**Background**

A cleaning contractor looks after shopping centres, stations and offices. It runs its own machines there and pays its own mechanics to repair them. It needs an autonomous sweeper for dry indoor hard floors that works among the public by day and alone by night.

**Goals**

- Sweep a track at least 850 mm wide at 3 km/h or more, and pass doorways with 800 mm clear width.
- Pick up grit, screws and scraps of paper, and also fine dust, without blowing the dust back into the room.
- Hold at least 1.2 litres of litter and 6 litres of dust, together up to 5 kg.
- Work 6 hours on a charge and recharge within 5 hours.
- Cleaners empty it without tools. Whatever wears on the floor is replaced on site with one hand tool at most.

**Constraints**

- Volume is 2,400 machines a year. The aim for building cost is EUR 4,500 each, tooling share included.
- It is at most 900 mm long and 800 mm high in any working position, and weighs at most 115 kg empty.
- It climbs and holds on ramps of 8 degrees and crosses sills of 5 mm.
- Anything that sticks out near the floor survives a foot of 200 N. The place where it is pushed takes a person leaning with 500 N.
- One person can push it when its drives are off.
- It stops before a stair edge and when it touches someone, and complies with IEC 63327.
- It charges at the contractor's present docks: 24 V and 30 A, through four level contact bars at 151, 169.5, 188 and 206.5 mm above the floor.

# The design

### 850 mm of sweeping through an 800 mm door

The track is wider than the door, so the sweeping gear must fold. The other load cases are a loaded mass of 105.5 + 5 = 110.5 kg on an 8 degree ramp, a 5 mm sill at full speed, and 200 N on whatever folds.

| Question | Option | At the brief's limits | Result |
|---|---|---|---|
| Width | Fixed side brushes | 850 mm doesn't pass 800 mm | out |
| | Wide roller, one brush on each arm | A folded brush reaches in to 161 mm from the middle and meets the roller's ends | out |
| | Two brushes on each swinging arm, short roller | 966 mm spread square, 709 mm folded | chosen |
| Litter | Suction alone | 25 l/s through a mouth of 267 x 20 mm is 4.7 m/s, too slow for screws | out |
| | Roller throwing straight back up a ramp | The ramp's edge trails on the floor and meets every sill | out |
| | Roller throwing over its top, suction for dust | No rigid edge at the floor | chosen |
| Battery | Lead-acid, 3,360 Wh at about 35 Wh/kg | 96 kg instead of 24.5 makes the machine 177 kg | out |
| | Lithium | 105.5 kg | chosen |
| Drive | Two gearmotors in line | Only 384 mm between the tyres for both | out |
| | Hub motors | Leave most of that space free | chosen |

### Arms that fold and yield

Each arm pivots 191 mm from the middle and carries its outer brush 195 mm further out. It swings from 20 degrees ahead of square to 70 degrees back. The brushes are 194 mm across on the floor, so neighbours leave only 1 mm between them.

A worm gearmotor of 3.5 N m drives the arm through 32 and 48 teeth. That gives about 4.7 N m after losses, or 4.7 / 0.195 = 24 N at the outer brush. The full 90 degrees take 2.3 s at 40 degrees/s. The worm holds the arm without a brake, and a slip clutch lets it yield at a wall. An absolute sensor reads the pinion behind the clutch, so a knocked arm needs no homing.

One 1.5 N m motor above each pivot turns both brushes, the outer one through a belt inside the arm. That leaves 0.75 / 0.097 = 7.7 N of drag for each brush.

A foot of 200 N at the arm's very end, 229 mm out, loads the two pivot bearings, 26 mm apart, with 200 x 229 / 26 = 1,760 N each. The arm's nylon roof is clamped between the pivot's flange and a 4 mm steel plate, which spreads this load towards the side walls.

### Lifting litter without a ramp

The roller is 86 mm across when free, and the floor bends its bristles by 3 mm. It turns at 800 rpm against the travel, so its rim runs at pi x 0.08 x 13.33 = 3.35 m/s. Litter rises behind a rubber flap, meets a bar bent 45 degrees and flies over the roller into a tray. A 0.4 N m motor and a 3:1 belt give about 1.1 N m after losses, or 27 N at the rim.

The deck hinges 169 mm behind the roller and rides on two small castors, which lift about 19 mm. Its lowest rigid edge, on the belt guard, is 13 mm above the floor.

The blower draws dust through a 44 mm hose at 25 l/s / 1,520 mm² = 16 m/s. A 7 litre bag catches it, and a 0.42 m² panel filter follows. A fringed mop trails behind the wheels.

### Climbing, holding and stopping

The ramp asks for 110.5 x 9.81 x sin 8° = 151 N. Rolling adds about 22 N, and I allow 20 N for mop and bristles. On 200 mm wheels that is 9.6 N m each, and the hub motors give 12 N m continuously. Their spring brakes of 15 N m hold 300 N.

The front drop sensors see the floor 280 mm ahead of the castor's contact. The brakes alone stop the machine from 1 m/s in 110.5 / (2 x 300) = 0.18 m if the tyres grip. I allow 0.1 s for sensor, driver and brakes, which adds 0.1 m and uses up the 280 mm. So the controller holds the machine to 0.9 m/s: 0.18 x 0.9² + 0.09 = 0.24 m. Down the ramp the brakes need 110.5 / (2 x (300 - 151)) = 0.37 m from 1 m/s, which is too long, so the controller holds the machine to 0.7 m/s there: 0.37 x 0.7² + 0.07 = 0.25 m.

The stop button opens the drives' contactor, and the brakes fall. A rubber switching edge inhibits forward drive but still lets the machine back away. A laser scanner, a depth camera and eight ultrasonic sensors slow it before contact.

### Six hours inside a short body

A budget of 450 W for 6 h is 2,700 Wh. 24 V x 120 Ah would give 2,880 Wh, less than 7% more, and fall short with age. So the battery has 140 Ah, or 3,360 Wh, in the same case, for 3.5 kg more. It is renewed at 90% of its capacity, when it still holds 3,024 Wh. The battery lies low between the wheels with the dust box above it, which keeps the height to 687 mm over the stop button.

### Pieces and processes at 2,400 a year

| Pieces | Material | Process | What it asks of the shape |
|---|---|---|---|
| Chassis 8 mm, most frame pieces 3 mm | S235 | laser, bending, powder coat | bend radius equal to the thickness; weld nuts above M3 in 3 mm sheet |
| Side and rear covers, band, waist | ABS, 3 mm | vacuum forming, routing | leaning walls; bonded screw sleeves |
| Face cover | ABS, 3.5 mm | injection moulding | screw wells moulded in; a slide for the top openings |
| Arm housings and covers | PA6-GF30 | injection moulding | draft, bonded bearing seats |
| Dust box, litter tray | ABS, PP | injection moulding | draft, even walls |
| Pivots and bearing housings; spindles | 6061-T6; 303 stainless | turning | round sections, few flats |
| Swing gears | C45 | turning, hobbing | module 1.25 |
| Axle saddles, hangers | 6063-T6 | sawn and drilled | constant section |
| Handle | S235 tube | bending | one radius |

The cost aim decides the covers. Large formed shells need one-sided tools, and among the large shells only the face, with its wells and many openings, earns a full mould. It also keeps the frame on laser and brake instead of press tools.

Motors, battery, castors, brushes, belts, filter, sensors and computer are bought.

### Leads past a moving deck

Most leads from below rise in one bundle behind the waist liner, out of the scanner's view, through a guarded slot of 50 x 90 mm in the upper deck; those of the battery and the wheels have two slots of their own. The wheel cables leave through the hollow axles, and each has a plug below the chassis. Hose and roller cable flex between deck and frame.

### Building and mending

Wheels, castor, arms and the roller deck go onto the chassis first. The upper body is built on the bench and held by six screws, so it lifts off for work on the arm drives once the battery is out and hose and leads are undone. Battery and covers follow, then brushes, roller, tray, mop and dust box.

The roller slides out to the right behind a door on two thumb screws. The tray leaves on the same side, and both need the right arm spread. The battery comes out backwards once the rear cover, band and liner are off.

### Check against the brief

- Track 850 mm: met, 942 mm at the narrowest forward setting (20 degrees ahead).
- Door 800 mm: met, 709 mm folded.
- Speed 3 km/h: met on the level, 3.2 km/h at the limit of 0.9 m/s. Missed down an 8 degree ramp, where the limit of 0.7 m/s leaves 2.5 km/h. From 3 km/h it would need 0.37 x 0.833² + 0.083 = 0.34 m, so the front drop sensors must look further ahead, unless the buyer, who is still to be asked, accepts less on ramps.
- Length and height: met, 781 mm with the arms fully ahead, which leaves 119 mm for the rear edge, and 687 mm of 800 mm.
- Mass: met, 105.5 kg of 115 kg; the rear edge may add 9.5 kg.
- Litter: met, 308 x 79 x 56 mm less the corners is about 1.35 litres level with the lip, against 1.2. Dust: met, 7 litres against 6. Carrying 5 kg: to be tested.
- Pick-up and clean exhaust: to be tested.
- Six hours: to be tested. Just before it is renewed, the battery still gives 3,024 Wh / 6 h = 504 W, 12% over the 450 W average, but fan, roller and brushes alone take 19 A x 24 V = 456 W at full load. With 44 W for computer, scanner, screen and lights and 42 N x 0.9 m/s = 38 W at the wheels, the run would end after 3,024 / 538 = 5.6 h. So the fan must run slower on average; how much is to be worked out.
- Recharge: to be tested, 140 Ah / 30 A = 4.7 h before the current tapers off. The contact bars match the dock heights.
- Ramp: torque and brakes suffice; grip and balance are to be tested.
- Sill: clearance suffices, since the deck stays about 6 mm above the floor even when it is set down for a worn roller. Torque suffices too: on a lever of 31 mm the drive wheels need at most 110.5 x 9.81 x 0.031 / 2 = 17 N m each, of 25 N m peak. The blow on the deck castors is to be tested.
- Foot 200 N and leaning 500 N: to be tested. The handle's tube sees about 38 MPa at its rear bolts.
- Pushing by hand: to be tested. On the level it takes about 22 + 20 = 42 N, so one hand pushes while the other holds down a button inside the handle's bow. The button lifts the brakes only while held, since with a switch that stays on the machine could roll away. Afterwards the drives stay off until someone starts them at the screen. Lifting the brakes needs the battery's reserve, and a truly dead machine would stay braked. So a socket beside the isolator takes a spare 24 V pack, which has its own fuse of 7.5 A, with the isolator off. Of the 7.5 A on that lead the converter draws 72 W / 24 V = 3 A and its losses, which leaves about 4 A for wheel driver and brakes.
- Emptying: met, tray and dust box need no tool.
- Wear parts: met for roller and mop, which need no tool, and for the side brushes, which need one key. The flap, which drags once the deck is set fully down, the rear lip, the castors and the drive tyres also need one key or spanner each, but with the machine raised; lifting points and a stand for this are still to be settled. On the deck castors a loose upper nut would take a second spanner, so theirs is welded to the lug. The tyres come off only with their motors, and the plugs in the leads let both be exchanged together with the one key for the axle bolts.
- Stair edge, touch and IEC 63327: to be tested, missed for a touch from behind. The bumper has only 9 mm of rubber outside the chassis rim, so for anything in its path the controller slows down to 0.05 m/s, and it never backs faster. I allow 0.1 s for edge, driver and brakes, which is 5 mm, and braking down the ramp adds 1 mm; the 0.1 s are to be measured. A spread arm meets people before the bumper does. Its angle sensor can show this, but the controller must then stop the machine, which has to be worked out. Nothing senses a touch from behind: a second edge must run round the rear and inhibit reverse. It must stand out further than the mop and the dust box's grip, and come off with the rear band to let the battery out. A carrier that does this and bears a foot of 200 N has yet to be worked out.
- EUR 4,500: not costed; parts, assembly and the tooling share must be added up before release. Formed covers, laser-cut steel, sawn blocks and bought hub motors serve it.

### Blind behind

The model that follows doesn't have the rear edge yet, and this holds up its release.

design.py (build123d, millimetres) builds the pieces and their assembly, and ends with product, the parts list, where each made piece names the folder of its shop programs. Its other words: bodies: what moves as one, the first standing still; joins: how the copies of a body hold; joints: a tree, each at 0 in the pose drawn; stops: copies that meet at the end of a range; couples: gears, screws, belts and cables; rolls: how it runs on the floor; cables: drawn only; order: each copy with the way it comes from, and how far; show: about six seconds of the product at work; along: threaded on before the wire is fixed; slings: cloth or cord fast to two bodies; yearly: how many are made in a year; spec: the ratings, loads, sizes and flows of such a product; drives: what moves each axis; tools: tool points with their payload. Part 1 of 5:

FILE: design.py
"""Autonomous floor sweeper: four side brushes on two swinging arms, a roller, suction and a dust mop.

The front is toward -y. Covers and frame pieces are drawn where they stand in the robot.
"""
import functools
import math

from build123d import *


# ---- Plan of the body: a flat nose, then arcs of (radius, degrees) round to the tail
NOSE_Y, NOSE_FLAT = -312, 60
PLAN = [(700, 10), (126, 75), (1700, 11), (550, 10), (105, 68), (900, 6)]
WAIST_Y, WAIST_FLAT = -252, 150
WAIST_PLAN = [(400, 5), (78, 80), (1660, 11), (520, 10), (78, 68), (870, 6)]
SKIN = 3  # wall of the formed covers
BAND_Z0, BAND_Z1, BAND_DRAFT, BAND_EDGE = 128, 224, 2.6, 5
BAND_SEAM, LINER_SEAM, SEAM_GAP = 225, 190, 1  # behind these the band and the liner come off, and the battery slides out
WAIST_Z1, WAIST_DRAFT, WAIST_LIP = 274, 2.6, 24
BODY_Z0, BODY_LEAN = 267, 3.5  # lower edge of the upper covers, and how they lean in

# ---- Face cover. Rows from chin to crown: (y, z) on the centre line, (x, y, z) on the seam
FACE_ROWS = [((-307, 225), (253, -267, 225)), ((-303, 267), (253, -257, 267)), ((-292, 365), (252, -237, 365)),
             ((-274, 470), (251, -214, 468)), ((-256, 545), (250, -195, 535)), ((-233, 590), (250, -179, 571)),
             ((-200, 619), (249, -157, 593)), ((-160, 636), (249, -124, 608)), ((-100, 650), (248, -75, 618)),
             ((-20, 662), (247, -15, 629)), ((60, 673), (246, 60, 645)), ((130, 678), (244, 130, 660)),
             ((200, 680), (242, 200, 668))]
FACE_CROWN = [(0, 0), (0.25, 0.025), (0.5, 0.11), (0.72, 0.27), (0.86, 0.48), (0.95, 0.76), (1, 1), (1.06, 1.38)]  # share of the half width, share of the fall
FACE_X, FACE_WALL, FACE_SLOPE = 251, 3.5, 45  # half width, wall, and the mean way that it looks
FACE_TAIL = [(252, -150, 0), (245, 134, 66), (0, 143, 1500)]  # trimmed edge of the top: x, y, corner radius
EYE_X, EYE_Z, EYE_D, EYE_WALL, PUPIL_Z, PUPIL_Y, RING_D, LENS_D = 127, 476, 80, 2.5, 485, -246, 41, 24
MOUTH_Z, MOUTH_W, MOUTH_H, MOUTH_Y = 365, 98, 33, -281
SONAR_X, SONAR_Z, SONAR_W, SONAR_H, SONAR_D, SONAR_PITCH, SONAR_RISE = 200, 302, 66, 50, 24, 25, 7
FACE_SCREWS = [(218, 349), (217, 589)]  # x, z
SLEEVE_D, SLEEVE_BORE, SLEEVE_FLOOR, WELL_WALL = 14, 10, 2.5, 2
SLEEVE_FLANGE_D, SLEEVE_FLANGE_T, SLEEVE_BED = 21, 1.8, 0.6  # behind a formed cover, on a bed of adhesive
WINDOW_Y, WINDOW_W, WINDOW_L = -28, 160, 64
SLIT_Y, SLIT_W, SLIT_L = -145, 78, 5
GLUE = 0.1  # play of a bonded seat
ROOT_R, SHUT_OFF = 1.5, 3.5  # in mouldings: the radius of inside corners, and the lean of faces on which the mould's halves shut
EDGE_BREAK = 0.3  # of cut edges that a hand meets

# ---- Side and rear covers, console, handle
SIDE_EDGE = [(-248, 240, 0), (-169, 582, 62), (-100, 597, 30), (-55, 584, 70), (215, 626, 0)]  # y, z and corner radius of the front and top edge
SIDE_X0, SIDE_Y1, SIDE_ROLL, SIDE_DRAFT = 243, 180, 15, 6
SIDE_SCREWS = [(-208, 315), (-142, 544), (155, 450)]  # y, z
SIDE_SONARS = [-122, 135]  # y
LIGHT_LINE, LIGHT_R, LIGHT_W, LIGHT_H, TRIM_W, TRIM_H = [(-245, 270), (-171.5, 584.5), (-104, 599.5)], 65, 3, 3, 6, 15
REAR_Y0, REAR_Z1, REAR_ROLL, REAR_DRAFT = 182, 621, 20, 5
REAR_SCREW_X, REAR_SCREW_Z, REAR_SLEEVE, REAR_SONAR_X = 45, (321, 580), 45, 118
PANEL_X, PANEL_Z, VENT_X, VENT_W, VENT_PITCH = 28, 548, 125, 80, 16  # isolator, charge socket and air outlets
SPARE_X = 64  # the brake socket, for a spare pack
CONSOLE_W, CONSOLE_Y0, CONSOLE_Y1, CONSOLE_R, CONSOLE_Z1, CONSOLE_BRIM = 404, 92, 254, 70, 650, 18  # leaves 35 mm for the fingers round the handle
STOP_AT, STOP_D, STOP_RISE = (150, 172), 38, 37
SCREEN_AT, SCREEN_W, SCREEN_L, PUSH_AT = (0, 178), 130, 70, (-STOP_AT[0], STOP_AT[1])  # PUSH_AT: the switch that frees the brakes
HANDLE_X, HANDLE_Y, HANDLE_Z, HANDLE_SLOPE, HANDLE_L, HANDLE_R, HANDLE_D, HANDLE_WALL = 260, 28, 620, 9, 266, 130, 32, 2
HANDLE_BOLTS = (30, 72)  # from the tube's end

# ---- Lower body
CONTACT_W, CONTACT_H, CONTACT_T, CONTACT_Z, CONTACT_PITCH, CONTACT_STUD_X = 114, 11, 5, 151, 18.5, 35
BUMPER_Y1, BUMPER_Z0, BUMPER_Z1, BUMPER_IN, BUMPER_OUT, BUMPER_GRIP = -80, 115, 134, 2.5, 18, 9
BUMPER_FLUTES, FLUTE_W, FLUTE_DEEP = (121, 126.8), 1.2, 1  # z of their lower edges
CAP_AT, CAP_YAW, CAP_D, CAP_DEEP, CAP_CREASE_Z = (279, 125, 130), 9, 166, 18, 118  # wheel cover
PILLARS, LAP = [(85, -238), (246, -60), (170, 268)], (226, 208)  # LAP: where the rear liner is screwed to the band

# ---- Frame
T = 3  # steel sheet, and the inside radius of its bends
CHASSIS_Z0, CHASSIS_Z1 = 118, 126
POST_X, POST_Y0, POST_Y1, POST_FLANGE = 183, -56, 215, 24
DECK_Z1, DECK_Y0, DECK_FLANGE = 339, -243, 30
WALL_X, WALL_Z0 = 238, 277
WALL_TOP = [(-250, WALL_Z0, 3), (-175, 595, 72), (-15, 625, 0), (112, 643, 8), (130, 622, 8), (176, 622, 4), (176, WALL_Z0, 4)]
BEAM_Y, BEAM_Z0, BEAM_Z1 = -153, 555, 598
TOP_Y0, TOP_Z1 = 122, 622
SEAL_Y, SEAL_T, SEAL_H, SEAL_PROUD, SEAL_ARCH = 72, 6, 10, 4, [(236, 647, 0), (200, 660, 250), (0, 672, 2400)]  # the rib under the face cover: x, z, corner radius
FRONT_X, FRONT_Z1 = 229, 385
BULKHEAD_Y, BULKHEAD_X, BULKHEAD_Z1, GRILLE_SLOT, GRILLE_PITCH = 40, 160, 520, 6, 9

AXLE_Y, WHEEL_D, WHEEL_W, WHEEL_X = 132, 200, 50, 192  # WHEEL_X: the tyre's inner side
AXLE_D, AXLE_FLATS, CLAMP_X, CLAMP_L, CLAMP_W, CLAMP_T = 20, 17, 146, 40, 52, 20  # CLAMP_T: the steel cap under the axle
CLAMP_BOLTS = [(x, y) for x in (-10, 10) for y in (-17, 17)]
CASTOR_Y, CASTOR_D, CASTOR_W, CASTOR_TRAIL, CASTOR_HOLES = -261, 100, 32, 27, (80, 60)
GUIDE_X, GUIDE_Y, GUIDE_D, GUIDE_W, GUIDE_TRAIL, GUIDE_Z = 89, -198, 40, 13, 10, 51  # the roller deck's castors
GUIDE_STEM, GUIDE_SET, THIN_NUT_H = 35, 11, 4  # free thread under the setting nut: it lowers a worn roller by 7 mm
GUIDE_LUG_W, GUIDE_LUG_T, GUIDE_LUG_H = 22, 5, 26  # the lugs that carry these castors over a sill
DROP_AHEAD, DROP_BESIDE, DROP_BEHIND = (88, -302), (265, -10), (150, 290)  # the drop sensors' brackets; those beside stand on the chassis, and look out over a folded arm's brush
DROP_WINDOW = [(0, 13, 3), (5, 13, 1.5), (5, 23, 3), (21, 23, 3), (21, 13, 1.5), (38, 13, 3)]  # for their sensor, tab and lead: inward from the screws, half width, corner radius
DROP_LEAD = 32  # so far inward the lead rises through it
DROP_TILT, SENSOR_PITCH = 65, 32

# ---- Arms and side brushes
PIVOT_X, PIVOT_Y, ARM_L, ARM_W, ARM_Z0, ARM_Z1, ARM_WALL = 191, -258, 195, 69, 70, 106, 3
ARM_POSE, ARM_AHEAD, ARM_BACK = {1: 12, -1: 18}, 20, 70  # degrees ahead of square as drawn, and the range
ARM_CAP_D, BRUSH_D, BRUSH_HUB_D, BRUSH_Z, BRUSH_TUFTS = 41, 194, 56, 61, 56
GATE_ROOM = 0.6  # round the cap, for the stub of its gate; its plug centres it
BRUSH_PRESS, TUFT_BOW = 12, 3  # the free tufts reach so far below the floor, which bows them
STRIP_X, STRIP_L, STRIP_W, STRIP_T = 112, 76, 5, 1  # the reflector on the arm's back
BUFFER_X, BUFFER_Z0, BUFFER_Z1, BUFFER_T = 165, 78, 102, 1.5  # the rubber round its tip
SPINDLE_D, SPINDLE_Z0, PULLEY_Z, COLLAR_D = 10, 57, 75, 12.8
PIVOT_D, PIVOT_FLANGE_D, PIVOT_SPIGOT_D, PIVOT_Z1, PIVOT_PCD = 25, 56, 24, 166.5, 40  # its screws stand along and across the arm, where a key passes the belt
BACKING_W, BACKING_X1, BACKING_T, ARM_SLIDE = 59, 42, 4, 2  # the steel under the arm's roof; the arm slides so far each way to tension its belt
HOUSING_D, HOUSING_FLANGE_D, HOUSING_Z0, HOUSING_Z1, HOUSING_PCD = 48, 66, 112, 146, 57
MODULE, WHEEL_TEETH, PINION_TEETH, GEAR_Z0, GEAR_Z1, GEAR_HUB_Z, BACKLASH = 1.25, 48, 32, 155, 163, 148, 0.12
DRIVE_Z0, DRIVE_POSTS = 171, [(110, -274), (110, -204), (228, -212)]
ANGLE_MAGNET_D, ANGLE_MAGNET_H, ANGLE_GAP = 6, 2.5, 1.5  # on the pinion's shaft, over the angle sensor
BELT_PITCH, BELT_W, ARM_PULLEY = 3, 9, 30  # HTD 3M

# ---- Roller deck, litter tray and mop. The roller turns against the travel: it lifts the litter behind the flap and throws it over its top into the tray
HOOD_X0, HOOD_X1, HOOD_X2, HOOD_Y0, HOOD_Y1, HOOD_Z0, HOOD_Z1, HOOD_T = -156, 116, 156, -160, 26, 52, 102, 2  # HOOD_X2: behind the belt it is wider
ROLLER_Y, ROLLER_D, ROLLER_PRESS, ROLLER_SHAFT_D, ROLLER_PULLEY, MOTOR_PULLEY, ROLLER_BELT = -107, 80, 3, 12, 42, 14, 100
FLAP_Z0, FLAP_Z1, FLAP_T = 6, 70, 3
DEFLECTOR_Z, DEFLECTOR_L, DEFLECTOR_ANGLE = 73, 34, 45
TRAY_Y0, TRAY_Z0, TRAY_Z1, TRAY_LIP_Z = -62, 22, 98, ROLLER_D
CHEEK_Z0, CHEEK_Z1, CHEEK_REAR_Z0, BELT_SET, END_FLOAT = 14, 108, 18, 1.5, 0.6  # BELT_SET: the roller motor's slots; END_FLOAT: at the door's bearing
ROLLER_PCD, ROLLER_FLANGE_D, GUARD_R, GUARD_EARS, GUARD_EAR_Z, GUARD_EAR_T = 39, 46, 27, 66, 88, 3  # bearing housings and belt guard
DOOR_SCREW_Y, DOOR_SCREW_Z = (-149, -74), 91
SPRING_PIN_D, SPRING_PIN_L, SPRING_PIN_WALL, SPRING_PIN_CHAMFER, SPRING_PIN_SLOT = 4, 24, 0.8, 0.75, 0.48  # ISO 8752; it drives the roller
O_RING_BORE, O_RING_CORD, O_RING_GROOVE, O_RING_Z = 7.5, 1.5, 2, -4  # in the roller shaft's free journal
HINGE_Z, FLOAT_Y, FLOAT_UP = 88, 62, 4.2
MOP_Y, MOP_W, MOP_L, MOP_Z0, MOP_Z1, MOP_FRINGE = 288, 552, 106, 16, 29, 18
MOP_HINGE_Y, MOP_EAR_X, MOP_UP = 205, 95, 20
HANGER, HANGER_PITCH = (12, 40, 42), 26

# ---- Suction, battery and electronics
HOSE_X, HOSE_Y, FAN_X, PORT_D, SPIGOT_D, SPIGOT_L, SPIGOT_WALL = -80, -103, 65, 60, 44, 30, 2
BOX_W, BOX_H, BOX_Y0, BOX_Y1, BOX_WALL, BOX_DRAFT = 284, 164, 51.25, 312, 3, 1
PORT_Z = DECK_Z1 + BOX_H / 2
BATTERY_W, BATTERY_Y0, BATTERY_Y1, BATTERY_Z0, BATTERY_Z1 = 300, -40, 235, 142, 305
BATTERY_FOOT_X, SOCKET_X, SOCKET_W, SOCKET_Y, SOCKET_L, SOCKET_Z = 127, 34, 60, -65, 22, 285  # the socket into which the battery slides
BOARD_AT, BOARD_W, BOARD_L, BOARD_R, BOARD_T, BOARD_LIFT = (-128, -186), 170, 92, 3, 1.6, 8
UNITS = {"Computer": ((125, -165), (150, 110, 45)), "Wheel driver": ((-170, -58), (96, 120, 32)), "Contactor": ((205, -55), (44, 46, 52)),
         "Main fuse": ((205, 25), (24, 50, 26)), "Charge fuse": ((152, -30), (24, 50, 26)),
         "Fuse block": ((203, 120), (44, 80, 30)), "Converter": ((9, -100), (76, 48, 26))}  # middle and size; each has two feet
DOCK_RELAY_Y = -186  # a second contactor, on the chassis behind the dock contacts
CABLE_SLOTS = [(-2, -180, 50, 90), (108, -85, 70, 30), (-60, -54, 110, 24)]  # in the upper deck: x, y, width, length
AXLE_SLOT, SENSOR_SLOT, SLOT_R = (82, 112, 56, 70), (68, -258, 16, 44), 7  # in the chassis
FRONT_SLOTS, FRONT_SLOT = [(85, 293), (85, MOUTH_Z)], (44, 20)  # in the front plate: x, z; width, height
PLUG_ROWS = {  # the control board's sockets stand in rows: y and x on the board
    36: {"Supply": -66, "Roller": -52, "Right brush": -38, "Left brush": -24, "Right swing": -4, "Left swing": 18, "Fan": 36, "Contactor": 49, "Wheel bus": 66},
    17: {"Left angle": 37, "Dock relay": 73}, 2: {"Box switch": 42}, -15: {"Push switch": -70, "Right angle": -55},
    -36: {"Stop": -70, "Bumper": -61, "Right lights": -51, "Right sonars": -38, "Right drop": -23, "Lamp": -10, "Left drop": 3, "Left sonars": 18, "Left lights": 31, "Dock": 43, "Logic": 53, "Computer bus": 65}}
PLUGS = {name: (x, y) for y, row in PLUG_ROWS.items() for name, x in row.items()}

UP = (Align.CENTER, Align.CENTER, Align.MIN)
DOWN = (Align.CENTER, Align.CENTER, Align.MAX)
SIDES = (1, -1)


def tan(degrees):
    return math.tan(math.radians(degrees))


def polar(r, degrees):
    return r * math.cos(math.radians(degrees)), r * math.sin(math.radians(degrees))


def facing(at, normal, x_dir=None):
    """The plane through a point that looks along normal; its x is level unless given."""
    normal = Vector(normal).normalized()
    level = Vector(0, 0, 1).cross(normal)
    return Plane(at, x_dir or (level if level.length > 0.3 else Vector(1, 0, 0) - normal * normal.X), normal)


def plan(inset=0, y0=NOSE_Y, flat=NOSE_FLAT, arcs=PLAN):
    """The body's outline from above, moved in by inset."""
    with BuildSketch() as outline:
        with BuildLine():
            at, heading = Vector(flat, y0 + inset), 0
            Line((-flat, at.Y), at)
            for r, turn in arcs:
                centre = at + Vector(polar(r - inset, heading + 90))
                middle, end = (centre + Vector(polar(r - inset, heading + a - 90)) for a in (turn / 2, turn))
                for s in SIDES:
                    ThreePointArc(*((s * p.X, p.Y) for p in (at, middle, end)))
                at, heading = end, heading + turn
            Line(at, (-at.X, at.Y))
        make_face()
    return outline.sketch


def waist_plan(inset=0):
    return plan(inset, WAIST_Y, WAIST_FLAT, WAIST_PLAN)


def rounded(corners):
    """A polygon of (u, v, corner radius)."""
    with BuildSketch() as outline:
        Polygon(*(c[:2] for c in corners), align=None)
        for u, v, r in (c for c in corners if len(c) > 2 and c[2]):
            fillet(outline.vertices().sort_by_distance((u, v, 0))[0], r)
    return outline.sketch


def tapered(lower, z0, upper, z1, plane=Plane.XY):
    """The solid between two outlines of the same kind."""
    return Solid.make_loft([(plane.offset(z) * s).faces()[0].outer_wire() for s, z in ((lower, z0), (upper, z1))], ruled=True)


def edges_at(shape, level, axis=Axis.Z):
    """The edges that lie flat at this level along the axis."""
    return [e for e in shape.edges() if all(abs((e @ t).dot(axis.direction) - level) < 0.001 for t in (0, 0.3, 0.7, 1))]


def on_skin(skin, through, way):
    """The tangent plane where a line that comes from outside along way meets the skin."""
    start = Vector(through) - Vector(way) * 1000
    at, normal = min(skin.find_intersection_points(Axis(start, way)), key=lambda hit: (hit[0] - start).length)
    return facing(at, normal if normal.dot(Vector(way)) < 0 else -normal)


def between(points, steps):
    """Points on the natural cubic spline through the given ones, spaced by chord length."""
    knots = [0]
    for a, b in zip(points, points[1:]):
        knots.append(knots[-1] + math.dist(a, b))
    curves = [Edge.make_spline([Vector(t, p[k]) for t, p in zip(knots, points)], parameters=knots) for k in range(len(points[0]))]
    return [[c.geom_adaptor().Value(knots[-1] * i / steps).Y() for c in curves] for i in range(steps + 1)]


def flange(a, b, out, up, height, t=T, angle=90):
    """A flange bent up from the line a to b, which lies on the sheet's inside where the flat ends."""
    a, b, out, up = (Vector(v) for v in (a, b, out, up))
    leg, inner, outer = Vector(polar(height - t, angle)), *(Vector(0, t) + Vector(polar(r, angle - 90)) for r in (t, 2 * t))
    with BuildSketch(Plane(a, out, out.cross(up))) as section:
        with BuildLine():
            RadiusArc((0, 0), inner, -t)
            Polyline(inner, inner + leg, outer + leg, outer)
            RadiusArc(outer, (0, -t), 2 * t)
            Line((0, -t), (0, 0))
        make_face()
    return Solid.extrude(section.sketch.faces()[0], b - a)


def revolved(profile):
    """A turned piece from its (radius, z) corners."""
    with BuildPart() as turned:
        with BuildSketch(Plane.XZ):
            Polygon(*profile, align=None)
        revolve(axis=Axis.Z)
    return turned.part


def box_between(a, b):
    return Solid.make_box(*(abs(q - p) for p, q in zip(a, b)), Plane(tuple(map(min, a, b))))


def both(*points):
    """These points, and their mirror images on the right side."""
    return [(s * p[0], *p[1:]) for s in SIDES for p in points]


def about_z(x, y, z, turn=0):
    return Location((x, y, z), (0, 0, turn))


def seat(at, way, x_dir=None):
    return Location(facing(at, way, x_dir))


CLEARANCE = {3: 3.4, 3.5: 4, 4: 4.5, 5: 5.5, 6: 6.6, 8: 9}  # ISO 273, medium
WELD_NUTS = {5: (7, 0.7, 10, 4), 6: (8, 0.75, 11, 5)}  # DIN 929: pilot, its height, across flats, height
COARSE = {3: 0.5, 4: 0.7, 5: 0.8, 6: 1, 8: 1.25}


class Screws:
    """A set of like screws. Each seat lies under a head and looks out of the hole."""

    def __init__(self, standard, d, length, seats, way=None):
        self.standard, self.d, self.length = standard, d, length
        self.seats = [seat(p, way) for p in seats] if way else seats
        self.bought = f"{standard} {'' if standard == 'TAPPING' else 'M'}{d}x{length}"

    def placed(self):
        return [at * make_screw(self.standard, self.d, self.length) for at in self.seats]

    def holes(self, d):
        return [at * Solid.make_cylinder(d / 2, self.length + 5, Plane((0, 0, -self.length - 4))) for at in self.seats]

    @property
    def clear(self):
        return self.holes(CLEARANCE[self.d])

    @property
    def tapped(self):
        return self.holes(self.d)

    @property
    def nutted(self):
        return self.holes(WELD_NUTS[self.d][0] + 0.1)


def drill(*sets):
    """Cuts these holes out of the piece that is being built."""
    add([hole for holes in sets for hole in holes], mode=Mode.SUBTRACT)


def belt_centres(teeth, n1, n2):
    r1, r2, centres = n1 * BELT_PITCH / math.tau, n2 * BELT_PITCH / math.tau, 100
    for _ in range(8):
        a = math.asin((r1 - r2) / centres)
        centres = (teeth * BELT_PITCH - r1 * (math.pi + 2 * a) - r2 * (math.pi - 2 * a)) / 2 / math.cos(a)
    return centres


# ======================================================================== The skin
@functools.cache
def face_skin(depth=0):
    """The surface of the face and top, or the one that lies so deep under it."""
    if depth:
        outer = face_skin()
        sign = 1 if outer.normal_at(0.5, 0.5).Z > 0 else -1
        grid = [[outer.position_at(i / 48, j / 48) - outer.normal_at(i / 48, j / 48) * sign * depth for j in range(49)] for i in range(49)]
    else:
        across = between([(-u, g) for u, g in FACE_CROWN[:0:-1]] + FACE_CROWN, 40)
        grid = [[Vector(u * x, y0 + (y - y0) * g, z0 + (z - z0) * g) for u, g in across]
                for y0, z0, x, y, z in between([(*middle, *seam) for middle, seam in FACE_ROWS], 40)]
    return Face.make_surface_from_array_of_points(grid, tol=0.02, min_deg=3, max_deg=3)


FACE_WAY = Vector(0, *polar(1, 180 - FACE_SLOPE))


@functools.cache
def on_face(x, z):
    return on_skin(face_skin(), (x, 0, z), (0, 1, 0))


@functools.cache
def on_top(y):
    return on_skin(face_skin(), (0, y, 0), (0, 0, -1))


def face_edges():
    """The outlines to which the face cover is trimmed, from the front and from above: (plane, outline)."""
    *half, middle = FACE_TAIL
    tail = rounded([(half[0][0], -600, 0), *half, middle, *((-x, y, r) for x, y, r in half[::-1]), (-half[0][0], -600, 0)])
    return [(facing((0, 0, BODY_Z0), (0, -1, 0)), rounded([(-300, 0), (300, 0), (300, 600), (-300, 600)])), (Plane.XY.offset(on_top(0).origin.Z), tail)]


def face_cuts():
    """The openings in the face cover: (plane, outline)."""
    ahead, above = lambda x, z: facing(on_face(x, z).origin, (0, -1, 0)), lambda y: facing(on_top(y).offset(-2).origin, (0, 0, 1))
    cuts = [(ahead(0, MOUTH_Z), SlotOverall(MOUTH_W, MOUTH_H))]
    for s in SIDES:
        cuts += [(ahead(s * EYE_X, EYE_Z), Circle(EYE_D / 2)), (on_face(s * SONAR_X, SONAR_Z), SlotOverall(SONAR_W, SONAR_H))]
    return cuts + [(above(WINDOW_Y), SlotOverall(WINDOW_W, WINDOW_L)), (above(SLIT_Y), SlotOverall(SLIT_W, SLIT_L))]


def routed(cuts, reach=22):
    """The room that these outlines sweep, so far to each side of their planes."""
    return [Solid.extrude((plane.offset(-reach) * outline).faces()[0], plane.z_dir * 2 * reach) for plane, outline in cuts]


def screw_well(length, angle):
    """The wall and the bore of a moulded well for a cover screw. It stands on z = 0, and its wall ends inside the slanting skin."""
    r, top, taper = SLEEVE_BORE / 2 + 0.2, length + SLEEVE_D * tan(angle) + 2, tan(0.7)
    wall = revolved([(0, 0), (r + WELL_WALL, 0), (r + WELL_WALL + top * taper, top), (0, top)])
    bore = revolved([(0, 0), (CLEARANCE[5] / 2, 0), (CLEARANCE[5] / 2, SLEEVE_FLOOR), (r, SLEEVE_FLOOR), (r + top * taper, top), (0, top)])
    return wall.split(slanting(length, angle, FACE_WALL / 2), Keep.BOTTOM), bore


def face_wells():
    return [[at * solid for solid in screw_well(length, angle)] for length, angle, at in FACE_WELLS]


def make_face_cover():
    openings, (chin, tail), (walls, bores) = routed(face_cuts()), routed(face_edges(), 600), zip(*face_wells())
    outside, inside = (Solid.extrude(face_skin(depth), FACE_WAY * -800) for depth in (0, FACE_WALL))
    with BuildPart() as cover:
        with Locations((0, -100, 470)):
            Box(2 * FACE_X, 600, 500)
        for body in (chin, tail, outside):
            add(body, mode=Mode.INTERSECT)
        add(inside, mode=Mode.SUBTRACT)
        add(list(walls))
        drill(openings, bores)
    return cover.part


@functools.cache
def body_skin(depth=0):
    """The upper body's leaning wall all round."""
    z0, z1, depth = BODY_Z0 - 60, 700, depth / math.cos(math.radians(BODY_LEAN))
    return tapered(plan(depth + (z0 - BODY_Z0) * tan(BODY_LEAN)), z0, plan(depth + (z1 - BODY_Z0) * tan(BODY_LEAN)), z1)


@functools.cache
def side_body(depth=0):
    """The left side cover as a solid: the body's wall, rolled in along its front and top edge."""
    (y0, z0, _), (y1, _, _) = SIDE_EDGE[0], SIDE_EDGE[-1]
    outline = rounded([*SIDE_EDGE, (y1, z0, 0)]).faces()[0]
    inner, outer = (Face(outline.outer_wire().offset_2d(-depth - (x - SIDE_X0) * tan(SIDE_DRAFT), Kind.INTERSECTION)) for x in (205, 305))
    with BuildPart() as body:
        add(tapered(inner, 205, outer, 305, Plane.YZ))
        add(body_skin(depth), mode=Mode.INTERSECT)
        rim = [e for e in body.edges() if min(v.X for v in e.vertices()) > 215 and (e @ 0.5).Z > z0 + 15 and (e @ 0.5).Y < y1 - 15
               and any(f.normal_at().X < 0.3 for f in body.faces() if any(e.is_same(k) for k in f.edges()))]
        fillet(rim, SIDE_ROLL - depth)
    return body.part


@functools.cache
def on_side(y, z, side=1):
    return on_skin(body_skin(), (0, y, z), (-side, 0, 0))


def side_cuts(side):
    screws = [facing(on_side(y, z, side).origin, (side, 0, 0)) for y, z in SIDE_SCREWS]
    return [(p, Circle(SLEEVE_D / 2)) for p in screws] + [(on_side(y, SONAR_Z, side), SlotOverall(SONAR_W, SONAR_H)) for y in SIDE_SONARS]


def make_side_cover(side=1):
    outside, inside, openings = side_body(), side_body(SKIN), routed(side_cuts(1), 12)
    with BuildPart() as cover:
        add(outside)
        add(inside, mode=Mode.SUBTRACT)
        for plane in (Plane.YZ.offset(SIDE_X0), Plane.XY.offset(BODY_Z0), Plane.XZ.offset(-SIDE_Y1)):
            split(bisect_by=plane)
        drill(openings)
        if side < 0:
            mirror(about=Plane.YZ, mode=Mode.REPLACE)
    return cover.part


@functools.cache
def on_rear(x, z):
    return on_skin(body_skin(), (x, 0, z), (0, -1, 0))


@functools.cache
def rear_body(depth=0):
    top = facing((0, REAR_Y0, REAR_Z1), (0, *polar(1, 90 - REAR_DRAFT))).offset(-depth)
    with BuildPart() as body:
        add(body_skin(depth))
        split(bisect_by=top, keep=Keep.BOTTOM)
        fillet(body.faces().sort_by(Axis.Z)[-1].edges(), REAR_ROLL - depth)
    return body.part


def rear_cuts():
    """Openings for the screws, isolator, sockets, sonars, air and dust box, and the notch under the console."""
    square = lambda x, z: facing(on_rear(x, z).origin, on_rear(0, z).z_dir)
    level = lambda x, z: facing(on_rear(x, z).origin, (0, 1, 0))
    cuts = [(square(SPARE_X, PANEL_Z), Circle(22.3 / 2)), (level(0, PORT_Z), RectangleRounded(BOX_W + 8, BOX_H + 3, 17)),
            (facing((0, (CONSOLE_Y0 + CONSOLE_Y1) / 2, REAR_Z1 + 5), (0, 0, 1)), RectangleRounded(CONSOLE_W - 24, CONSOLE_Y1 - CONSOLE_Y0 - 8, CONSOLE_R - 12))]
    for s in SIDES:
        cuts += [(square(s * PANEL_X, PANEL_Z), Circle(22.3 / 2)), *((level(s * REAR_SCREW_X, z), Circle(SLEEVE_D / 2)) for z in REAR_SCREW_Z)]
        cuts += [(level(s * VENT_X, PANEL_Z + k * VENT_PITCH), SlotOverall(VENT_W, 8)) for k in (-1, 0, 1)]
        cuts += [(on_rear(s * REAR_SONAR_X, SONAR_Z), SlotOverall(SONAR_W, SONAR_H))]
    return cuts


def make_rear_cover():
    outside, inside, openings = rear_body(), rear_body(SKIN), routed(rear_cuts(), 18)
    with BuildPart() as cover:
        add(outside)
        add(inside, mode=Mode.SUBTRACT)
        split(bisect_by=Plane.XY.offset(BODY_Z0))
        split(bisect_by=Plane.XZ.offset(-REAR_Y0), keep=Keep.BOTTOM)
        drill(openings)
    return cover.part


@functools.cache
def band_body(depth=0):
    z0, z1, middle = BAND_Z0 - 30, BAND_Z1 - depth, (BAND_Z0 + BAND_Z1) / 2
    lower, upper = (plan(depth + (z - middle) * tan(BAND_DRAFT)) for z in (z0, z1))
    with BuildPart() as body:
        add(tapered(lower, z0, upper, z1))
        fillet(body.faces().sort_by(Axis.Z)[-1].edges(), BAND_EDGE + SKIN - depth)
    return body.part


def on_nose(x, z):
    return facing((x, NOSE_Y + (z - (BAND_Z0 + BAND_Z1) / 2) * tan(BAND_DRAFT), z), (0, *polar(1, 180 - BAND_DRAFT)))


def wheel_cover_seat(side):
    x, y = polar(1, CAP_YAW)
    return facing((side * CAP_AT[0], *CAP_AT[1:]), (side * x, y, 0))


CONTACT_LEVELS = [CONTACT_Z + k * CONTACT_PITCH for k in range(4)]


def waist_cuts(seam, rear):
    """The opening and the screw holes that band and waist liner share, on one side of the seam."""
    holes = [p for p in both(*PILLARS, LAP) if (p[1] > seam) == rear]
    return [(Plane.XY.offset(BAND_Z1), waist_plan(WAIST_LIP)), *((facing((*p, BAND_Z1), (0, 0, 1)), Circle(CLEARANCE[6] / 2)) for p in holes)]


def stud_cuts():
    return [(on_nose(s * CONTACT_STUD_X, z), Circle(3.5)) for s in SIDES for z in CONTACT_LEVELS]


def make_band(rear=False):
    outside, inside = band_body(), band_body(SKIN)
    openings = routed(waist_cuts(BAND_SEAM, rear) + stud_cuts() + [(wheel_cover_seat(s), Circle(CAP_D / 2)) for s in SIDES], 14)
    with BuildPart() as band:
        add(outside)
        add(inside, mode=Mode.SUBTRACT)
        split(bisect_by=Plane.XY.offset(BAND_Z0))
        drill(openings)
        split(bisect_by=Plane.XZ.offset(-BAND_SEAM - SEAM_GAP * rear), keep=Keep.BOTTOM if rear else Keep.TOP)
    return band.part


@functools.cache
def waist_body(depth=0):
    z0, z1 = BAND_Z1 + depth, WAIST_Z1 + 30
    lower, upper = (waist_plan(depth - (z - BAND_Z1) * tan(WAIST_DRAFT)) for z in (z0, z1))
    with BuildPart() as body:
        add(tapered(lower, z0, upper, z1))
        fillet(body.faces().sort_by(Axis.Z)[0].edges(), 2 * SKIN - depth)
    return body.part


def make_waist_liner(rear=False):
    outside, inside, openings = waist_body(), waist_body(SKIN), routed(waist_cuts(LINER_SEAM, rear), 14)
    with BuildPart() as liner:
        add(outside)
        add(inside, mode=Mode.SUBTRACT)
        split(bisect_by=Plane.XY.offset(WAIST_Z1), keep=Keep.BOTTOM)
        drill(openings)
        split(bisect_by=Plane.XZ.offset(-LINER_SEAM - SEAM_GAP * rear), keep=Keep.BOTTOM if rear else Keep.TOP)
    return liner.part


def console_plan(inset=0):
    with BuildSketch() as outline:
        with Locations((0, (CONSOLE_Y0 + CONSOLE_Y1) / 2)):
            RectangleRounded(CONSOLE_W - 2 * inset, CONSOLE_Y1 - CONSOLE_Y0 - 2 * inset, CONSOLE_R - inset)
    return outline.sketch


@functools.cache
def console_body(depth=0):
    z0, z1 = TOP_Z1 + SKIN - depth, CONSOLE_Z1 - depth
    lower, upper = (console_plan(CONSOLE_BRIM + depth + (z - TOP_Z1) * tan(6)) for z in (z0, z1))
    with BuildPart() as body:
        add(tapered(lower, z0, upper, z1))
        fillet(body.faces().sort_by(Axis.Z)[-1].edges(), 8 - depth)
        add(box_between((-CONSOLE_W / 2 - 10, CONSOLE_Y0 - 10, z0 - 20), (CONSOLE_W / 2 + 10, CONSOLE_Y1 + 10, z0)))
        brim = max(body.faces().filter_by(Plane.XY), key=lambda f: len(f.inner_wires()))
        fillet(brim.inner_wires()[0].edges(), ROOT_R + depth)
    return body.part


CONSOLE_SCREWS = both((CONSOLE_W / 2 - 8, 166), (90, CONSOLE_Y0 + 8))


def console_cuts():
    level = lambda x, y, z: facing((x, y, z), (0, 0, 1))
    return [*((level(*p, CONSOLE_Z1), Circle(22.3 / 2)) for p in (STOP_AT, PUSH_AT)), (level(*SCREEN_AT, CONSOLE_Z1), RectangleRounded(SCREEN_W, SCREEN_L, 6)),
            *((level(*p, TOP_Z1), Circle(CLEARANCE[6] / 2)) for p in CONSOLE_SCREWS)]


def make_console():
    outside, inside, openings, edge = console_body(), console_body(SKIN), routed(console_cuts(), 8), Plane.XY.offset(TOP_Z1) * console_plan()
    with BuildPart() as console:
        extrude(edge, amount=CONSOLE_Z1 - TOP_Z1 + 5)
        add(outside, mode=Mode.INTERSECT)
        add(inside, mode=Mode.SUBTRACT)
        drill(openings)
    return console.part


# ======================================================================== Fittings of the covers
def slant(skin, way):
    """The angle between the skin's normal and way, and the direction, square to way, in which the skin falls back."""
    way = Vector(way)
    return skin.z_dir.get_angle(way), (skin.z_dir - way * skin.z_dir.dot(way)).normalized()


def sleeve_spec(skin, way, floor):
    """Length, slant and seat of the sleeve or well that runs from the skin back to the frame, whose face lies at floor along way."""
    angle, falls = slant(skin, way)
    length = skin.origin.dot(Vector(way)) - floor
    return round(length, 1), round(angle), seat(skin.origin - Vector(way) * length, way, falls)


REAR_FLANGES = [round(on_rear(REAR_SCREW_X, z).origin.Y - REAR_SLEEVE, 1) for z in REAR_SCREW_Z]  # y of the deck's and the top plate's rear flange
FACE_WELLS = [sleeve_spec(on_face(s * x, z), (0, -1, 0), -floor) for (x, z), floor in zip(FACE_SCREWS, (DECK_Y0 - T, BEAM_Y)) for s in SIDES]
SLEEVES = {name: [sleeve_spec(on_side(y, z, s), (s, 0, 0), WALL_X + T) for s in SIDES] for name, (y, z) in zip(("Lower side sleeve", "Upper side sleeve", "Hind side sleeve"), SIDE_SCREWS)}
SLEEVES["Rear sleeve"] = [sleeve_spec(on_rear(s * REAR_SCREW_X, z), (0, 1, 0), y) for z, y in zip(REAR_SCREW_Z, REAR_FLANGES) for s in SIDES]


def slanting(length, angle, depth):
    """The plane that lies so deep under the skin, seen from a sleeve's seat."""
    x, z = polar(1, 90 - angle)
    return Plane((0, 0, length), z_dir=(x, 0, z)).offset(-depth)


def sleeve_flange(name):
    return slanting(*SLEEVES[name][0][:2], SKIN + SLEEVE_BED)


def make_sleeve(name):
    """A sunk seat for the screw of a formed cover. Its nose fills the cover's hole, and its flange is bonded behind the skin."""
    length, angle, _ = SLEEVES[name][0]
    r, top, taper, face = (SLEEVE_D - GLUE) / 2 - 0.01, length + SLEEVE_FLANGE_D / 2 * tan(angle) + 1, tan(0.6), sleeve_flange(name)
    nose = Solid.make_cone(r, r - 12 * taper, 12, Plane.XY.offset(top - 12)).split(face)
    rim = Solid.make_cylinder(SLEEVE_FLANGE_D / 2, top).split(face.offset(-SLEEVE_FLANGE_T))
    with BuildPart() as sleeve:
        add([Solid.make_cone(r - top * taper, r, top), rim])
        split(bisect_by=face, keep=Keep.BOTTOM)
        add(nose)
        split(bisect_by=slanting(length, angle, 0.3), keep=Keep.BOTTOM)
        add(revolved([(0, 0), (CLEARANCE[5] / 2, 0), (CLEARANCE[5] / 2, SLEEVE_FLOOR), (SLEEVE_BORE / 2 + 0.3 - top * taper, SLEEVE_FLOOR), (SLEEVE_BORE / 2 + 0.3, top), (0, top)]), mode=Mode.SUBTRACT)
    return sleeve.part


def eye_wire(side, d, back=0, floor=False):
    """A circle as seen from ahead: on the slanting rim, or square on the floor of the eye cup."""
    skin = on_face(side * EYE_X, EYE_Z)
    angle, falls = slant(skin, (0, -1, 0))
    if floor:
        return Wire(Edge.make_circle(d / 2, Plane((side * EYE_X, PUPIL_Y + back, PUPIL_Z), falls, (0, -1, 0))))
    rim = Plane(skin.origin + Vector(0, 0.5 + back, 0), falls - skin.z_dir * falls.dot(skin.z_dir), skin.z_dir)
    return Wire(Edge.make_ellipse(d / 2 / math.cos(math.radians(angle)), d / 2, rim))


def eye_body(side):
    body = Solid.make_loft([eye_wire(side, EYE_D - GLUE), eye_wire(side, EYE_D - GLUE, 3), eye_wire(side, RING_D + 7, EYE_WALL, True)], ruled=True)
    return body.fillet(ROOT_R + EYE_WALL, edges_at(body, PUPIL_Y + EYE_WALL, Axis.Y))


def eye_hollow(side):
    hollow = Solid.make_loft([eye_wire(side, EYE_D - 3.5, -1), eye_wire(side, EYE_D - 3.5), eye_wire(side, RING_D + 2, 0, True)], ruled=True)
    return hollow.fillet(ROOT_R, edges_at(hollow, PUPIL_Y, Axis.Y))


EYE_LEAD = (RING_D + LENS_D) / 4


def pupil_seat(side):
    return seat((side * EYE_X, PUPIL_Y, PUPIL_Z), (0, -1, 0))


def make_eye_cup(side=1):
    with BuildPart() as cup:
        add(eye_body(side))
        add(eye_hollow(side), mode=Mode.SUBTRACT)
        with Locations(pupil_seat(side) * Pos(0, -EYE_LEAD)):
            Cylinder(2.5, 10, mode=Mode.SUBTRACT)  # for the ring's lead
    return cup.part


def make_eye_ring():
    with BuildPart() as ring:
        Cylinder(RING_D / 2, 3, align=UP)
        chamfer(ring.edges().group_by(Axis.Z)[-1], 0.8)
        Hole(LENS_D / 2)
    return ring.part


def make_eye_lens():
    with BuildPart() as lens:
        Cylinder((LENS_D - 0.4) / 2, 2, align=UP)
    return lens.part


def stadium(w, h, inset=0):
    with BuildSketch() as outline:
        SlotOverall(w - 2 * inset, h - 2 * inset)
    return outline.sketch


MOUTH_SEAT = seat((0, MOUTH_Y, MOUTH_Z), (0, -1, 0))
MOUTH_RIM = Plane(MOUTH_SEAT.inverse() * on_face(0, MOUTH_Z).offset(-0.6).location)


def make_mouth_bezel():
    outside, inside = (tapered(stadium(MOUTH_W, MOUTH_H, inset + 0.2), z, stadium(MOUTH_W, MOUTH_H, inset), 16) for inset, z in ((0.03, -2), (2, 0)))
    with BuildPart() as bezel:
        add(outside)
        add(inside, mode=Mode.SUBTRACT)
        extrude(stadium(MOUTH_W, MOUTH_H, 5), amount=-5, mode=Mode.SUBTRACT)
        split(bisect_by=MOUTH_RIM, keep=Keep.BOTTOM)
    return bezel.part


def make_mouth_window():
    """Black acrylic of the grade that lets infrared through."""
    with BuildPart() as window:
        extrude(stadium(MOUTH_W, MOUTH_H, 2.5), amount=3)
    return window.part


def make_top_window():
    with BuildPart() as window:
        extrude(stadium(WINDOW_W, WINDOW_L, GLUE / 2), amount=4)
    return window.part


def make_status_lamp():
    with BuildPart() as lamp:
        extrude(stadium(WINDOW_W - 30, 20), amount=-8)
    return lamp.part


SONAR_SKIRT = 8
SONAR_SEATS = [on_face(s * SONAR_X, SONAR_Z).location for s in SIDES] + [on_side(y, SONAR_Z, s).location for s in SIDES for y in SIDE_SONARS]
SONAR_SEATS += [on_rear(s * REAR_SONAR_X, SONAR_Z).location for s in SIDES]  # for reversing


def sonar_bezel_body(depth=0):
    rows = [(0.02 + depth, -SONAR_SKIRT - depth), (0.13 + depth, -depth * 0.4), (5 + depth * 0.7, SONAR_RISE * 0.75 - depth * 0.8), (9.5, SONAR_RISE - depth)]
    body = Solid.make_loft([(Plane.XY.offset(z) * stadium(SONAR_W + inset * 0.4, SONAR_H, inset)).faces()[0].outer_wire() for inset, z in rows], ruled=True)
    return body.fillet(2 * ROOT_R, [e for _, z in rows[1:3] for e in edges_at(body, z)]) if depth else body


def sonar_outline(play=0):
    return stadium(SONAR_PITCH + SONAR_D + 1.5, SONAR_D + 1.5, -play)


def make_sonar_bezel():
    with BuildPart() as bezel:
        add(sonar_bezel_body())
        add(sonar_bezel_body(2.2), mode=Mode.SUBTRACT)
        extrude(sonar_outline(GLUE / 2), amount=SONAR_RISE + 1, mode=Mode.SUBTRACT)
    return bezel.part


def make_sonar_case():
    with BuildPart() as case:
        extrude(Plane.XY.offset(-10) * sonar_outline(), amount=SONAR_RISE + 9)
        with Locations((0, 0, -10)):
            Box(12, 7, 5, align=DOWN)  # socket
    return case.part


def make_sonar_heads():
    with BuildPart() as heads:
        with Locations((0, 0, SONAR_RISE - 1)):
            Box(SONAR_PITCH, 1.5, 0.3, align=UP)
            with GridLocations(SONAR_PITCH, 0, 2, 1):
                Cylinder(SONAR_D / 2 - 0.6, 1.8, align=UP)
    return heads.part


def seam_band(width):
    with BuildSketch() as band:
        with BuildLine():
            offset(FilletPolyline(*LIGHT_LINE, radius=LIGHT_R), width / 2)
        make_face()
    return band.sketch


def make_seam_trim():
    """The black strip between face and side cover."""
    with BuildPart() as trim:
        extrude(seam_band(TRIM_W), amount=TRIM_H, dir=(0, 0, 1))
        with Locations(LIGHT_LEAD):
            Hole(2)
    return trim.part


def make_light_strip():
    with BuildPart() as strip:
        extrude(seam_band(LIGHT_W), amount=LIGHT_H, dir=(0, 0, 1))
    return strip.part


def wheel_cover_body(depth=0):
    r = CAP_D / 2 + 0.05 - depth
    with BuildPart() as body:
        with BuildSketch(Plane.XZ) as half:
            with BuildLine():
                Polyline((0, 2 - depth), (0, -CAP_DEEP - depth), (r + (0.2 if depth else 0), -CAP_DEEP - depth), (r - 0.2, -depth))
                RadiusArc((0, 2 - depth), (r - 0.2, -depth), 1720)
            make_face()
            fillet(half.vertices().sort_by_distance((r, -depth, 0))[0], 4 - depth)
        revolve(axis=Axis.Z)
    return body.part


def make_wheel_cover():
    crease = Solid.extrude((Pos(0, CAP_CREASE_Z - CAP_AT[2], -3) * stadium(CAP_D - 14, 2)).faces()[0], (0, 0, 6)) - wheel_cover_body(0.7)
    with BuildPart() as cover:
        add(wheel_cover_body())
        add(wheel_cover_body(2.5), mode=Mode.SUBTRACT)
        add(crease, mode=Mode.SUBTRACT)
    return cover.part


def make_contact():
    with BuildPart() as contact:
        extrude(stadium(CONTACT_W, CONTACT_H), amount=CONTACT_T)
    return contact.part


def make_bumper():
    """A switching edge of rubber that grips the chassis plate's rim."""
    inner, outer, rail, groove = (plan(-d) for d in (BUMPER_IN, BUMPER_OUT, BUMPER_IN + 5, BUMPER_GRIP))
    flute = plan(-BUMPER_OUT - 1) - plan(FLUTE_DEEP - BUMPER_OUT)
    with BuildPart() as bumper:
        extrude(Plane.XY.offset(BUMPER_Z0) * outer, amount=BUMPER_Z1 - BUMPER_Z0, dir=(0, 0, 1))
        fillet([e for k in (0, -1) for e in bumper.faces().sort_by(Axis.Z)[k].edges()], 7)
        extrude(Plane.XY.offset(BUMPER_Z1) * rail, amount=3, dir=(0, 0, 1))
        for z in BUMPER_FLUTES:
            extrude(Plane.XY.offset(z) * flute, amount=FLUTE_W, dir=(0, 0, 1), mode=Mode.SUBTRACT)
        extrude(inner, amount=200, dir=(0, 0, 1), mode=Mode.SUBTRACT)
        extrude(Plane.XY.offset(CHASSIS_Z0) * groove, amount=CHASSIS_Z1 - CHASSIS_Z0, dir=(0, 0, 1), mode=Mode.SUBTRACT)
        split(bisect_by=Plane.XZ.offset(-BUMPER_Y1))
    return bumper.part


HANDLE_SEAT = Location((0, HANDLE_Y, HANDLE_Z), (HANDLE_SLOPE, 0, 0))
HANDLE_ACCESS_D = 14


def make_handle():
    with BuildPart() as handle:
        with BuildLine():
            FilletPolyline((HANDLE_X, 0), (HANDLE_X, HANDLE_L), (-HANDLE_X, HANDLE_L), (-HANDLE_X, 0), radius=HANDLE_R)
        with BuildSketch(Plane.XZ):
            with Locations((HANDLE_X, 0)):
                Circle(HANDLE_D / 2)
                Circle(HANDLE_D / 2 - HANDLE_WALL, mode=Mode.SUBTRACT)
        sweep()
        with Locations(*(seat((s * HANDLE_X, y, 0), (s, 0, 0)) for s in SIDES for y in HANDLE_BOLTS)):
            Cylinder(CLEARANCE[8] / 2, HANDLE_D + 2, mode=Mode.SUBTRACT)
            Cylinder(HANDLE_ACCESS_D / 2, HANDLE_D, align=UP, mode=Mode.SUBTRACT)  # the bolt's head goes in here
    return handle.part


def make_handle_plug():
    with BuildPart() as plug:
        Cylinder(HANDLE_D / 2, 4, align=UP)
        fillet(plug.edges().group_by(Axis.Z)[-1], 2.5)
        Cylinder(HANDLE_D / 2 - HANDLE_WALL + 0.4, 12, align=DOWN)  # over its ribs
        with Locations((0, 0, 4)):
            Cylinder(HANDLE_D / 2 - 4.5, 1.2, mode=Mode.SUBTRACT)
    return plug.part


def make_handle_bracket():
    """Spaces the handle from the wall, and ends in a lashing eye. Along y, with z out of the wall."""
    y0, y1, half = -66, HANDLE_BOLTS[1] + 16, 8
    with BuildPart() as bracket:
        add(box_between((-half, y0, 0), (half, y1, T)))
        add(flange((-half, y0, T), (half, y0, T), (0, -1, 0), (0, 0, 1), 19))
        with Locations(*((0, y, 0) for y in HANDLE_BOLTS)):
            Hole(CLEARANCE[8] / 2)
        with Locations(seat((0, y0, 16), (0, 1, 0))):
            Cylinder(2.75, 20, mode=Mode.SUBTRACT)
    return bracket.part

def make_stop_body():  # 22 mm panel mount
    with BuildPart() as body:
        Cylinder(15, 11, align=UP)
        Cylinder(11, 13, align=DOWN)
        with Locations((0, 0, -13)):
            Box(15, 15, 32, align=DOWN)  # contact blocks
        with Locations((0, 0, 11)):
            Cylinder(9.15, 16, mode=Mode.SUBTRACT)
    return body.part


def make_stop_head():
    with BuildPart() as head:
        with Locations((0, 0, STOP_RISE)):
            Cylinder(STOP_D / 2, 11, align=DOWN)
            fillet(head.edges().group_by(Axis.Z)[-1], 4)
            Cylinder(9, STOP_RISE - 8, align=DOWN)
    return head.part


def make_panel_nut():
    with BuildPart() as nut:
        with BuildSketch(Plane.XY.offset(-SKIN)):
            RegularPolygon(13.5, 8, major_radius=False)
            Circle(11, mode=Mode.SUBTRACT)
        extrude(amount=-5)
    return nut.part


def make_isolator():
    with BuildPart() as switch:
        Cylinder(17, 5, align=UP)
        Box(8, 30, 20, align=UP)
        Cylinder(11, 14, align=DOWN)
        Cylinder(9.5, 40, align=DOWN)
    return switch.part


def make_push_switch():
    with BuildPart() as switch:
        Cylinder(15, 5, align=UP)
        Cylinder(11, 10, align=UP)  # held down by hand
        Cylinder(11, 13, align=DOWN)
        with Locations((0, 0, -13)):
            Box(15, 15, 32, align=DOWN)  # contact blocks
    return switch.part


def make_charge_socket(poles=3):
    with BuildPart() as socket:
        Cylinder(15, 9, align=UP)
        Cylinder(11, 14, align=DOWN)
        Cylinder(9, 24, align=DOWN)
        with Locations((0, 0, 9)), PolarLocations(5, poles):
            Cylinder(2, 14, mode=Mode.SUBTRACT)
    return socket.part


def make_screen():
    with BuildPart() as screen:
        with BuildSketch():
            RectangleRounded(SCREEN_W + 10, SCREEN_L + 10, 8)
        extrude(amount=2)
        with BuildSketch():
            RectangleRounded(SCREEN_W - 0.6, SCREEN_L - 0.6, 6)
        extrude(amount=-16)
    return screen.part


# ======================================================================== Where the screws stand
UPWARD, DOWNWARD = (0, 0, 1), (0, 0, -1)
DECK_Z0, ROLLER_Z, WHEEL_Z = DECK_Z1 - T, ROLLER_D / 2, WHEEL_D / 2
ROLLER_MOTOR_Z = ROLLER_Z + belt_centres(ROLLER_BELT, ROLLER_PULLEY, MOTOR_PULLEY)
GEAR_CENTRES = MODULE * (WHEEL_TEETH + PINION_TEETH) / 2
ARM_TURN = {1: -ARM_POSE[1], -1: 180 + ARM_POSE[-1]}
ARM = {s: about_z(s * PIVOT_X, PIVOT_Y, 0, ARM_TURN[s]) for s in SIDES}
TIP = {s: ARM[s] * Location((ARM_L, 0, 0)) for s in SIDES}
PINION_TURN = {s: 90 - 90 * s + 180 / PINION_TEETH - (ARM_TURN[s] - 90 - 90 * s) * WHEEL_TEETH / PINION_TEETH for s in SIDES}
PINION = {s: about_z(s * (PIVOT_X - GEAR_CENTRES), PIVOT_Y, 0, PINION_TURN[s]) for s in SIDES}
BRUSH_MOTOR = {s: seat((s * PIVOT_X, PIVOT_Y, DRIVE_Z0 + T), DOWNWARD, (0, -1, 0)) for s in SIDES}
SWING_MOTOR = {s: seat((s * (PIVOT_X - GEAR_CENTRES), PIVOT_Y, DRIVE_Z0 + T), DOWNWARD, (0, -1, 0)) for s in SIDES}
WORM_HOLES = [(x, y) for x in (13, -35) for y in (15, -15)]  # 48 x 30, as on gear motors of the 58 x 40 size
ARM_PINS = [(x, y) for x in (50, 145) for y in (23.5, -23.5)]
ARM_BOSS_Z = 91
ROLLER_SEATS = [seat((HOOD_X1 + T, ROLLER_Y, ROLLER_Z), (1, 0, 0)), seat((HOOD_X0 - 2 * T, ROLLER_Y, ROLLER_Z), (-1, 0, 0))]  # on the left cheek, and on the door
HINGES = [(HOOD_X2 + T + 1, FLOAT_Y, 1), (HOOD_X0 - T - 1, FLOAT_Y, -1), (MOP_EAR_X + 1, MOP_HINGE_Y, 1), (-MOP_EAR_X - 1, MOP_HINGE_Y, -1)]  # x of the hanger's face, y, side
HINGE_SEATS = [seat((x, y, HINGE_Z), (-s, 0, 0)) for x, y, s in HINGES]
FAN_SEAT = seat((FAN_X, BULKHEAD_Y - T, PORT_Z), (0, -1, 0))
SCANNER_Y, SCANNER_Z, FRONT_Y = -276, 276, DECK_Y0 - T
BRACKETS_BELOW = [about_z(*p, CHASSIS_Z0, turn) for at, turn in ((DROP_AHEAD, 0), (DROP_BEHIND, 180)) for p in both(at)]
BRACKETS_ABOVE = [about_z(*p, CHASSIS_Z1 + T, 90 * s) for s, p in zip(SIDES, both(DROP_BESIDE))]  # the tray slides out under the right one
DROP_BRACKETS = BRACKETS_BELOW + BRACKETS_ABOVE
DROP_BASE = 7  # from a bracket's screws to its bend
DROP_SEAT = Location((0, DROP_BASE, -2 * T), (-DROP_TILT, 0, 0)) * Pos(0, 9, T)  # on the bracket's tab
DROP_SENSORS = [at * DROP_SEAT for at in DROP_BRACKETS]
ANGLE_SENSORS = [about_z(s * (PIVOT_X - GEAR_CENTRES), PIVOT_Y, CHASSIS_Z1, 90) for s in SIDES]
DOCK_RELAY_SEAT = Pos(0, DOCK_RELAY_Y, CHASSIS_Z1)
LUG_Z = GUIDE_Z + GUIDE_SET + THIN_NUT_H
SPEAKER_AT = (0, BEAM_Y + T, 576)
RAIL_X = BOX_W / 2 + 0.5
BOARD_HOLES = [(x * (BOARD_W / 2 - 5), y * (BOARD_L / 2 - 5)) for x in SIDES for y in SIDES] + [(7, 26), (-2, -26)]
BOARD_POSTS = [(BOARD_AT[0] + x, BOARD_AT[1] + y) for x, y in BOARD_HOLES]
FOOT = 7  # from a unit's case to the screw in its foot
WASHER_T, SMALL_WASHER_T = 1.6, 1  # ISO 7089 M8 and M5
BATTERY_STUDS = both((BATTERY_FOOT_X, BATTERY_Y0 - 9))


def unit_feet(name):
    w, l, _ = UNITS[name][1]
    return [(0, s * (l / 2 + FOOT)) if l > w else (s * (w / 2 + FOOT), 0) for s in SIDES]


def on_each(places, points, way=UPWARD):
    return [at * seat(p, way) for at in places for p in points]


def sensor_ears(z):
    return both((SENSOR_PITCH / 2, 0, z))


def outward(x, points):
    return [seat((s * x, y, z), (s, 0, 0)) for s in SIDES for y, z in points]


def circle_of(diameter, count, z, start=0):
    return [(*polar(diameter / 2, start + k * 360 / count), z) for k in range(count)]


CAP, BUTTON = "ISO4762", "ISO7380"
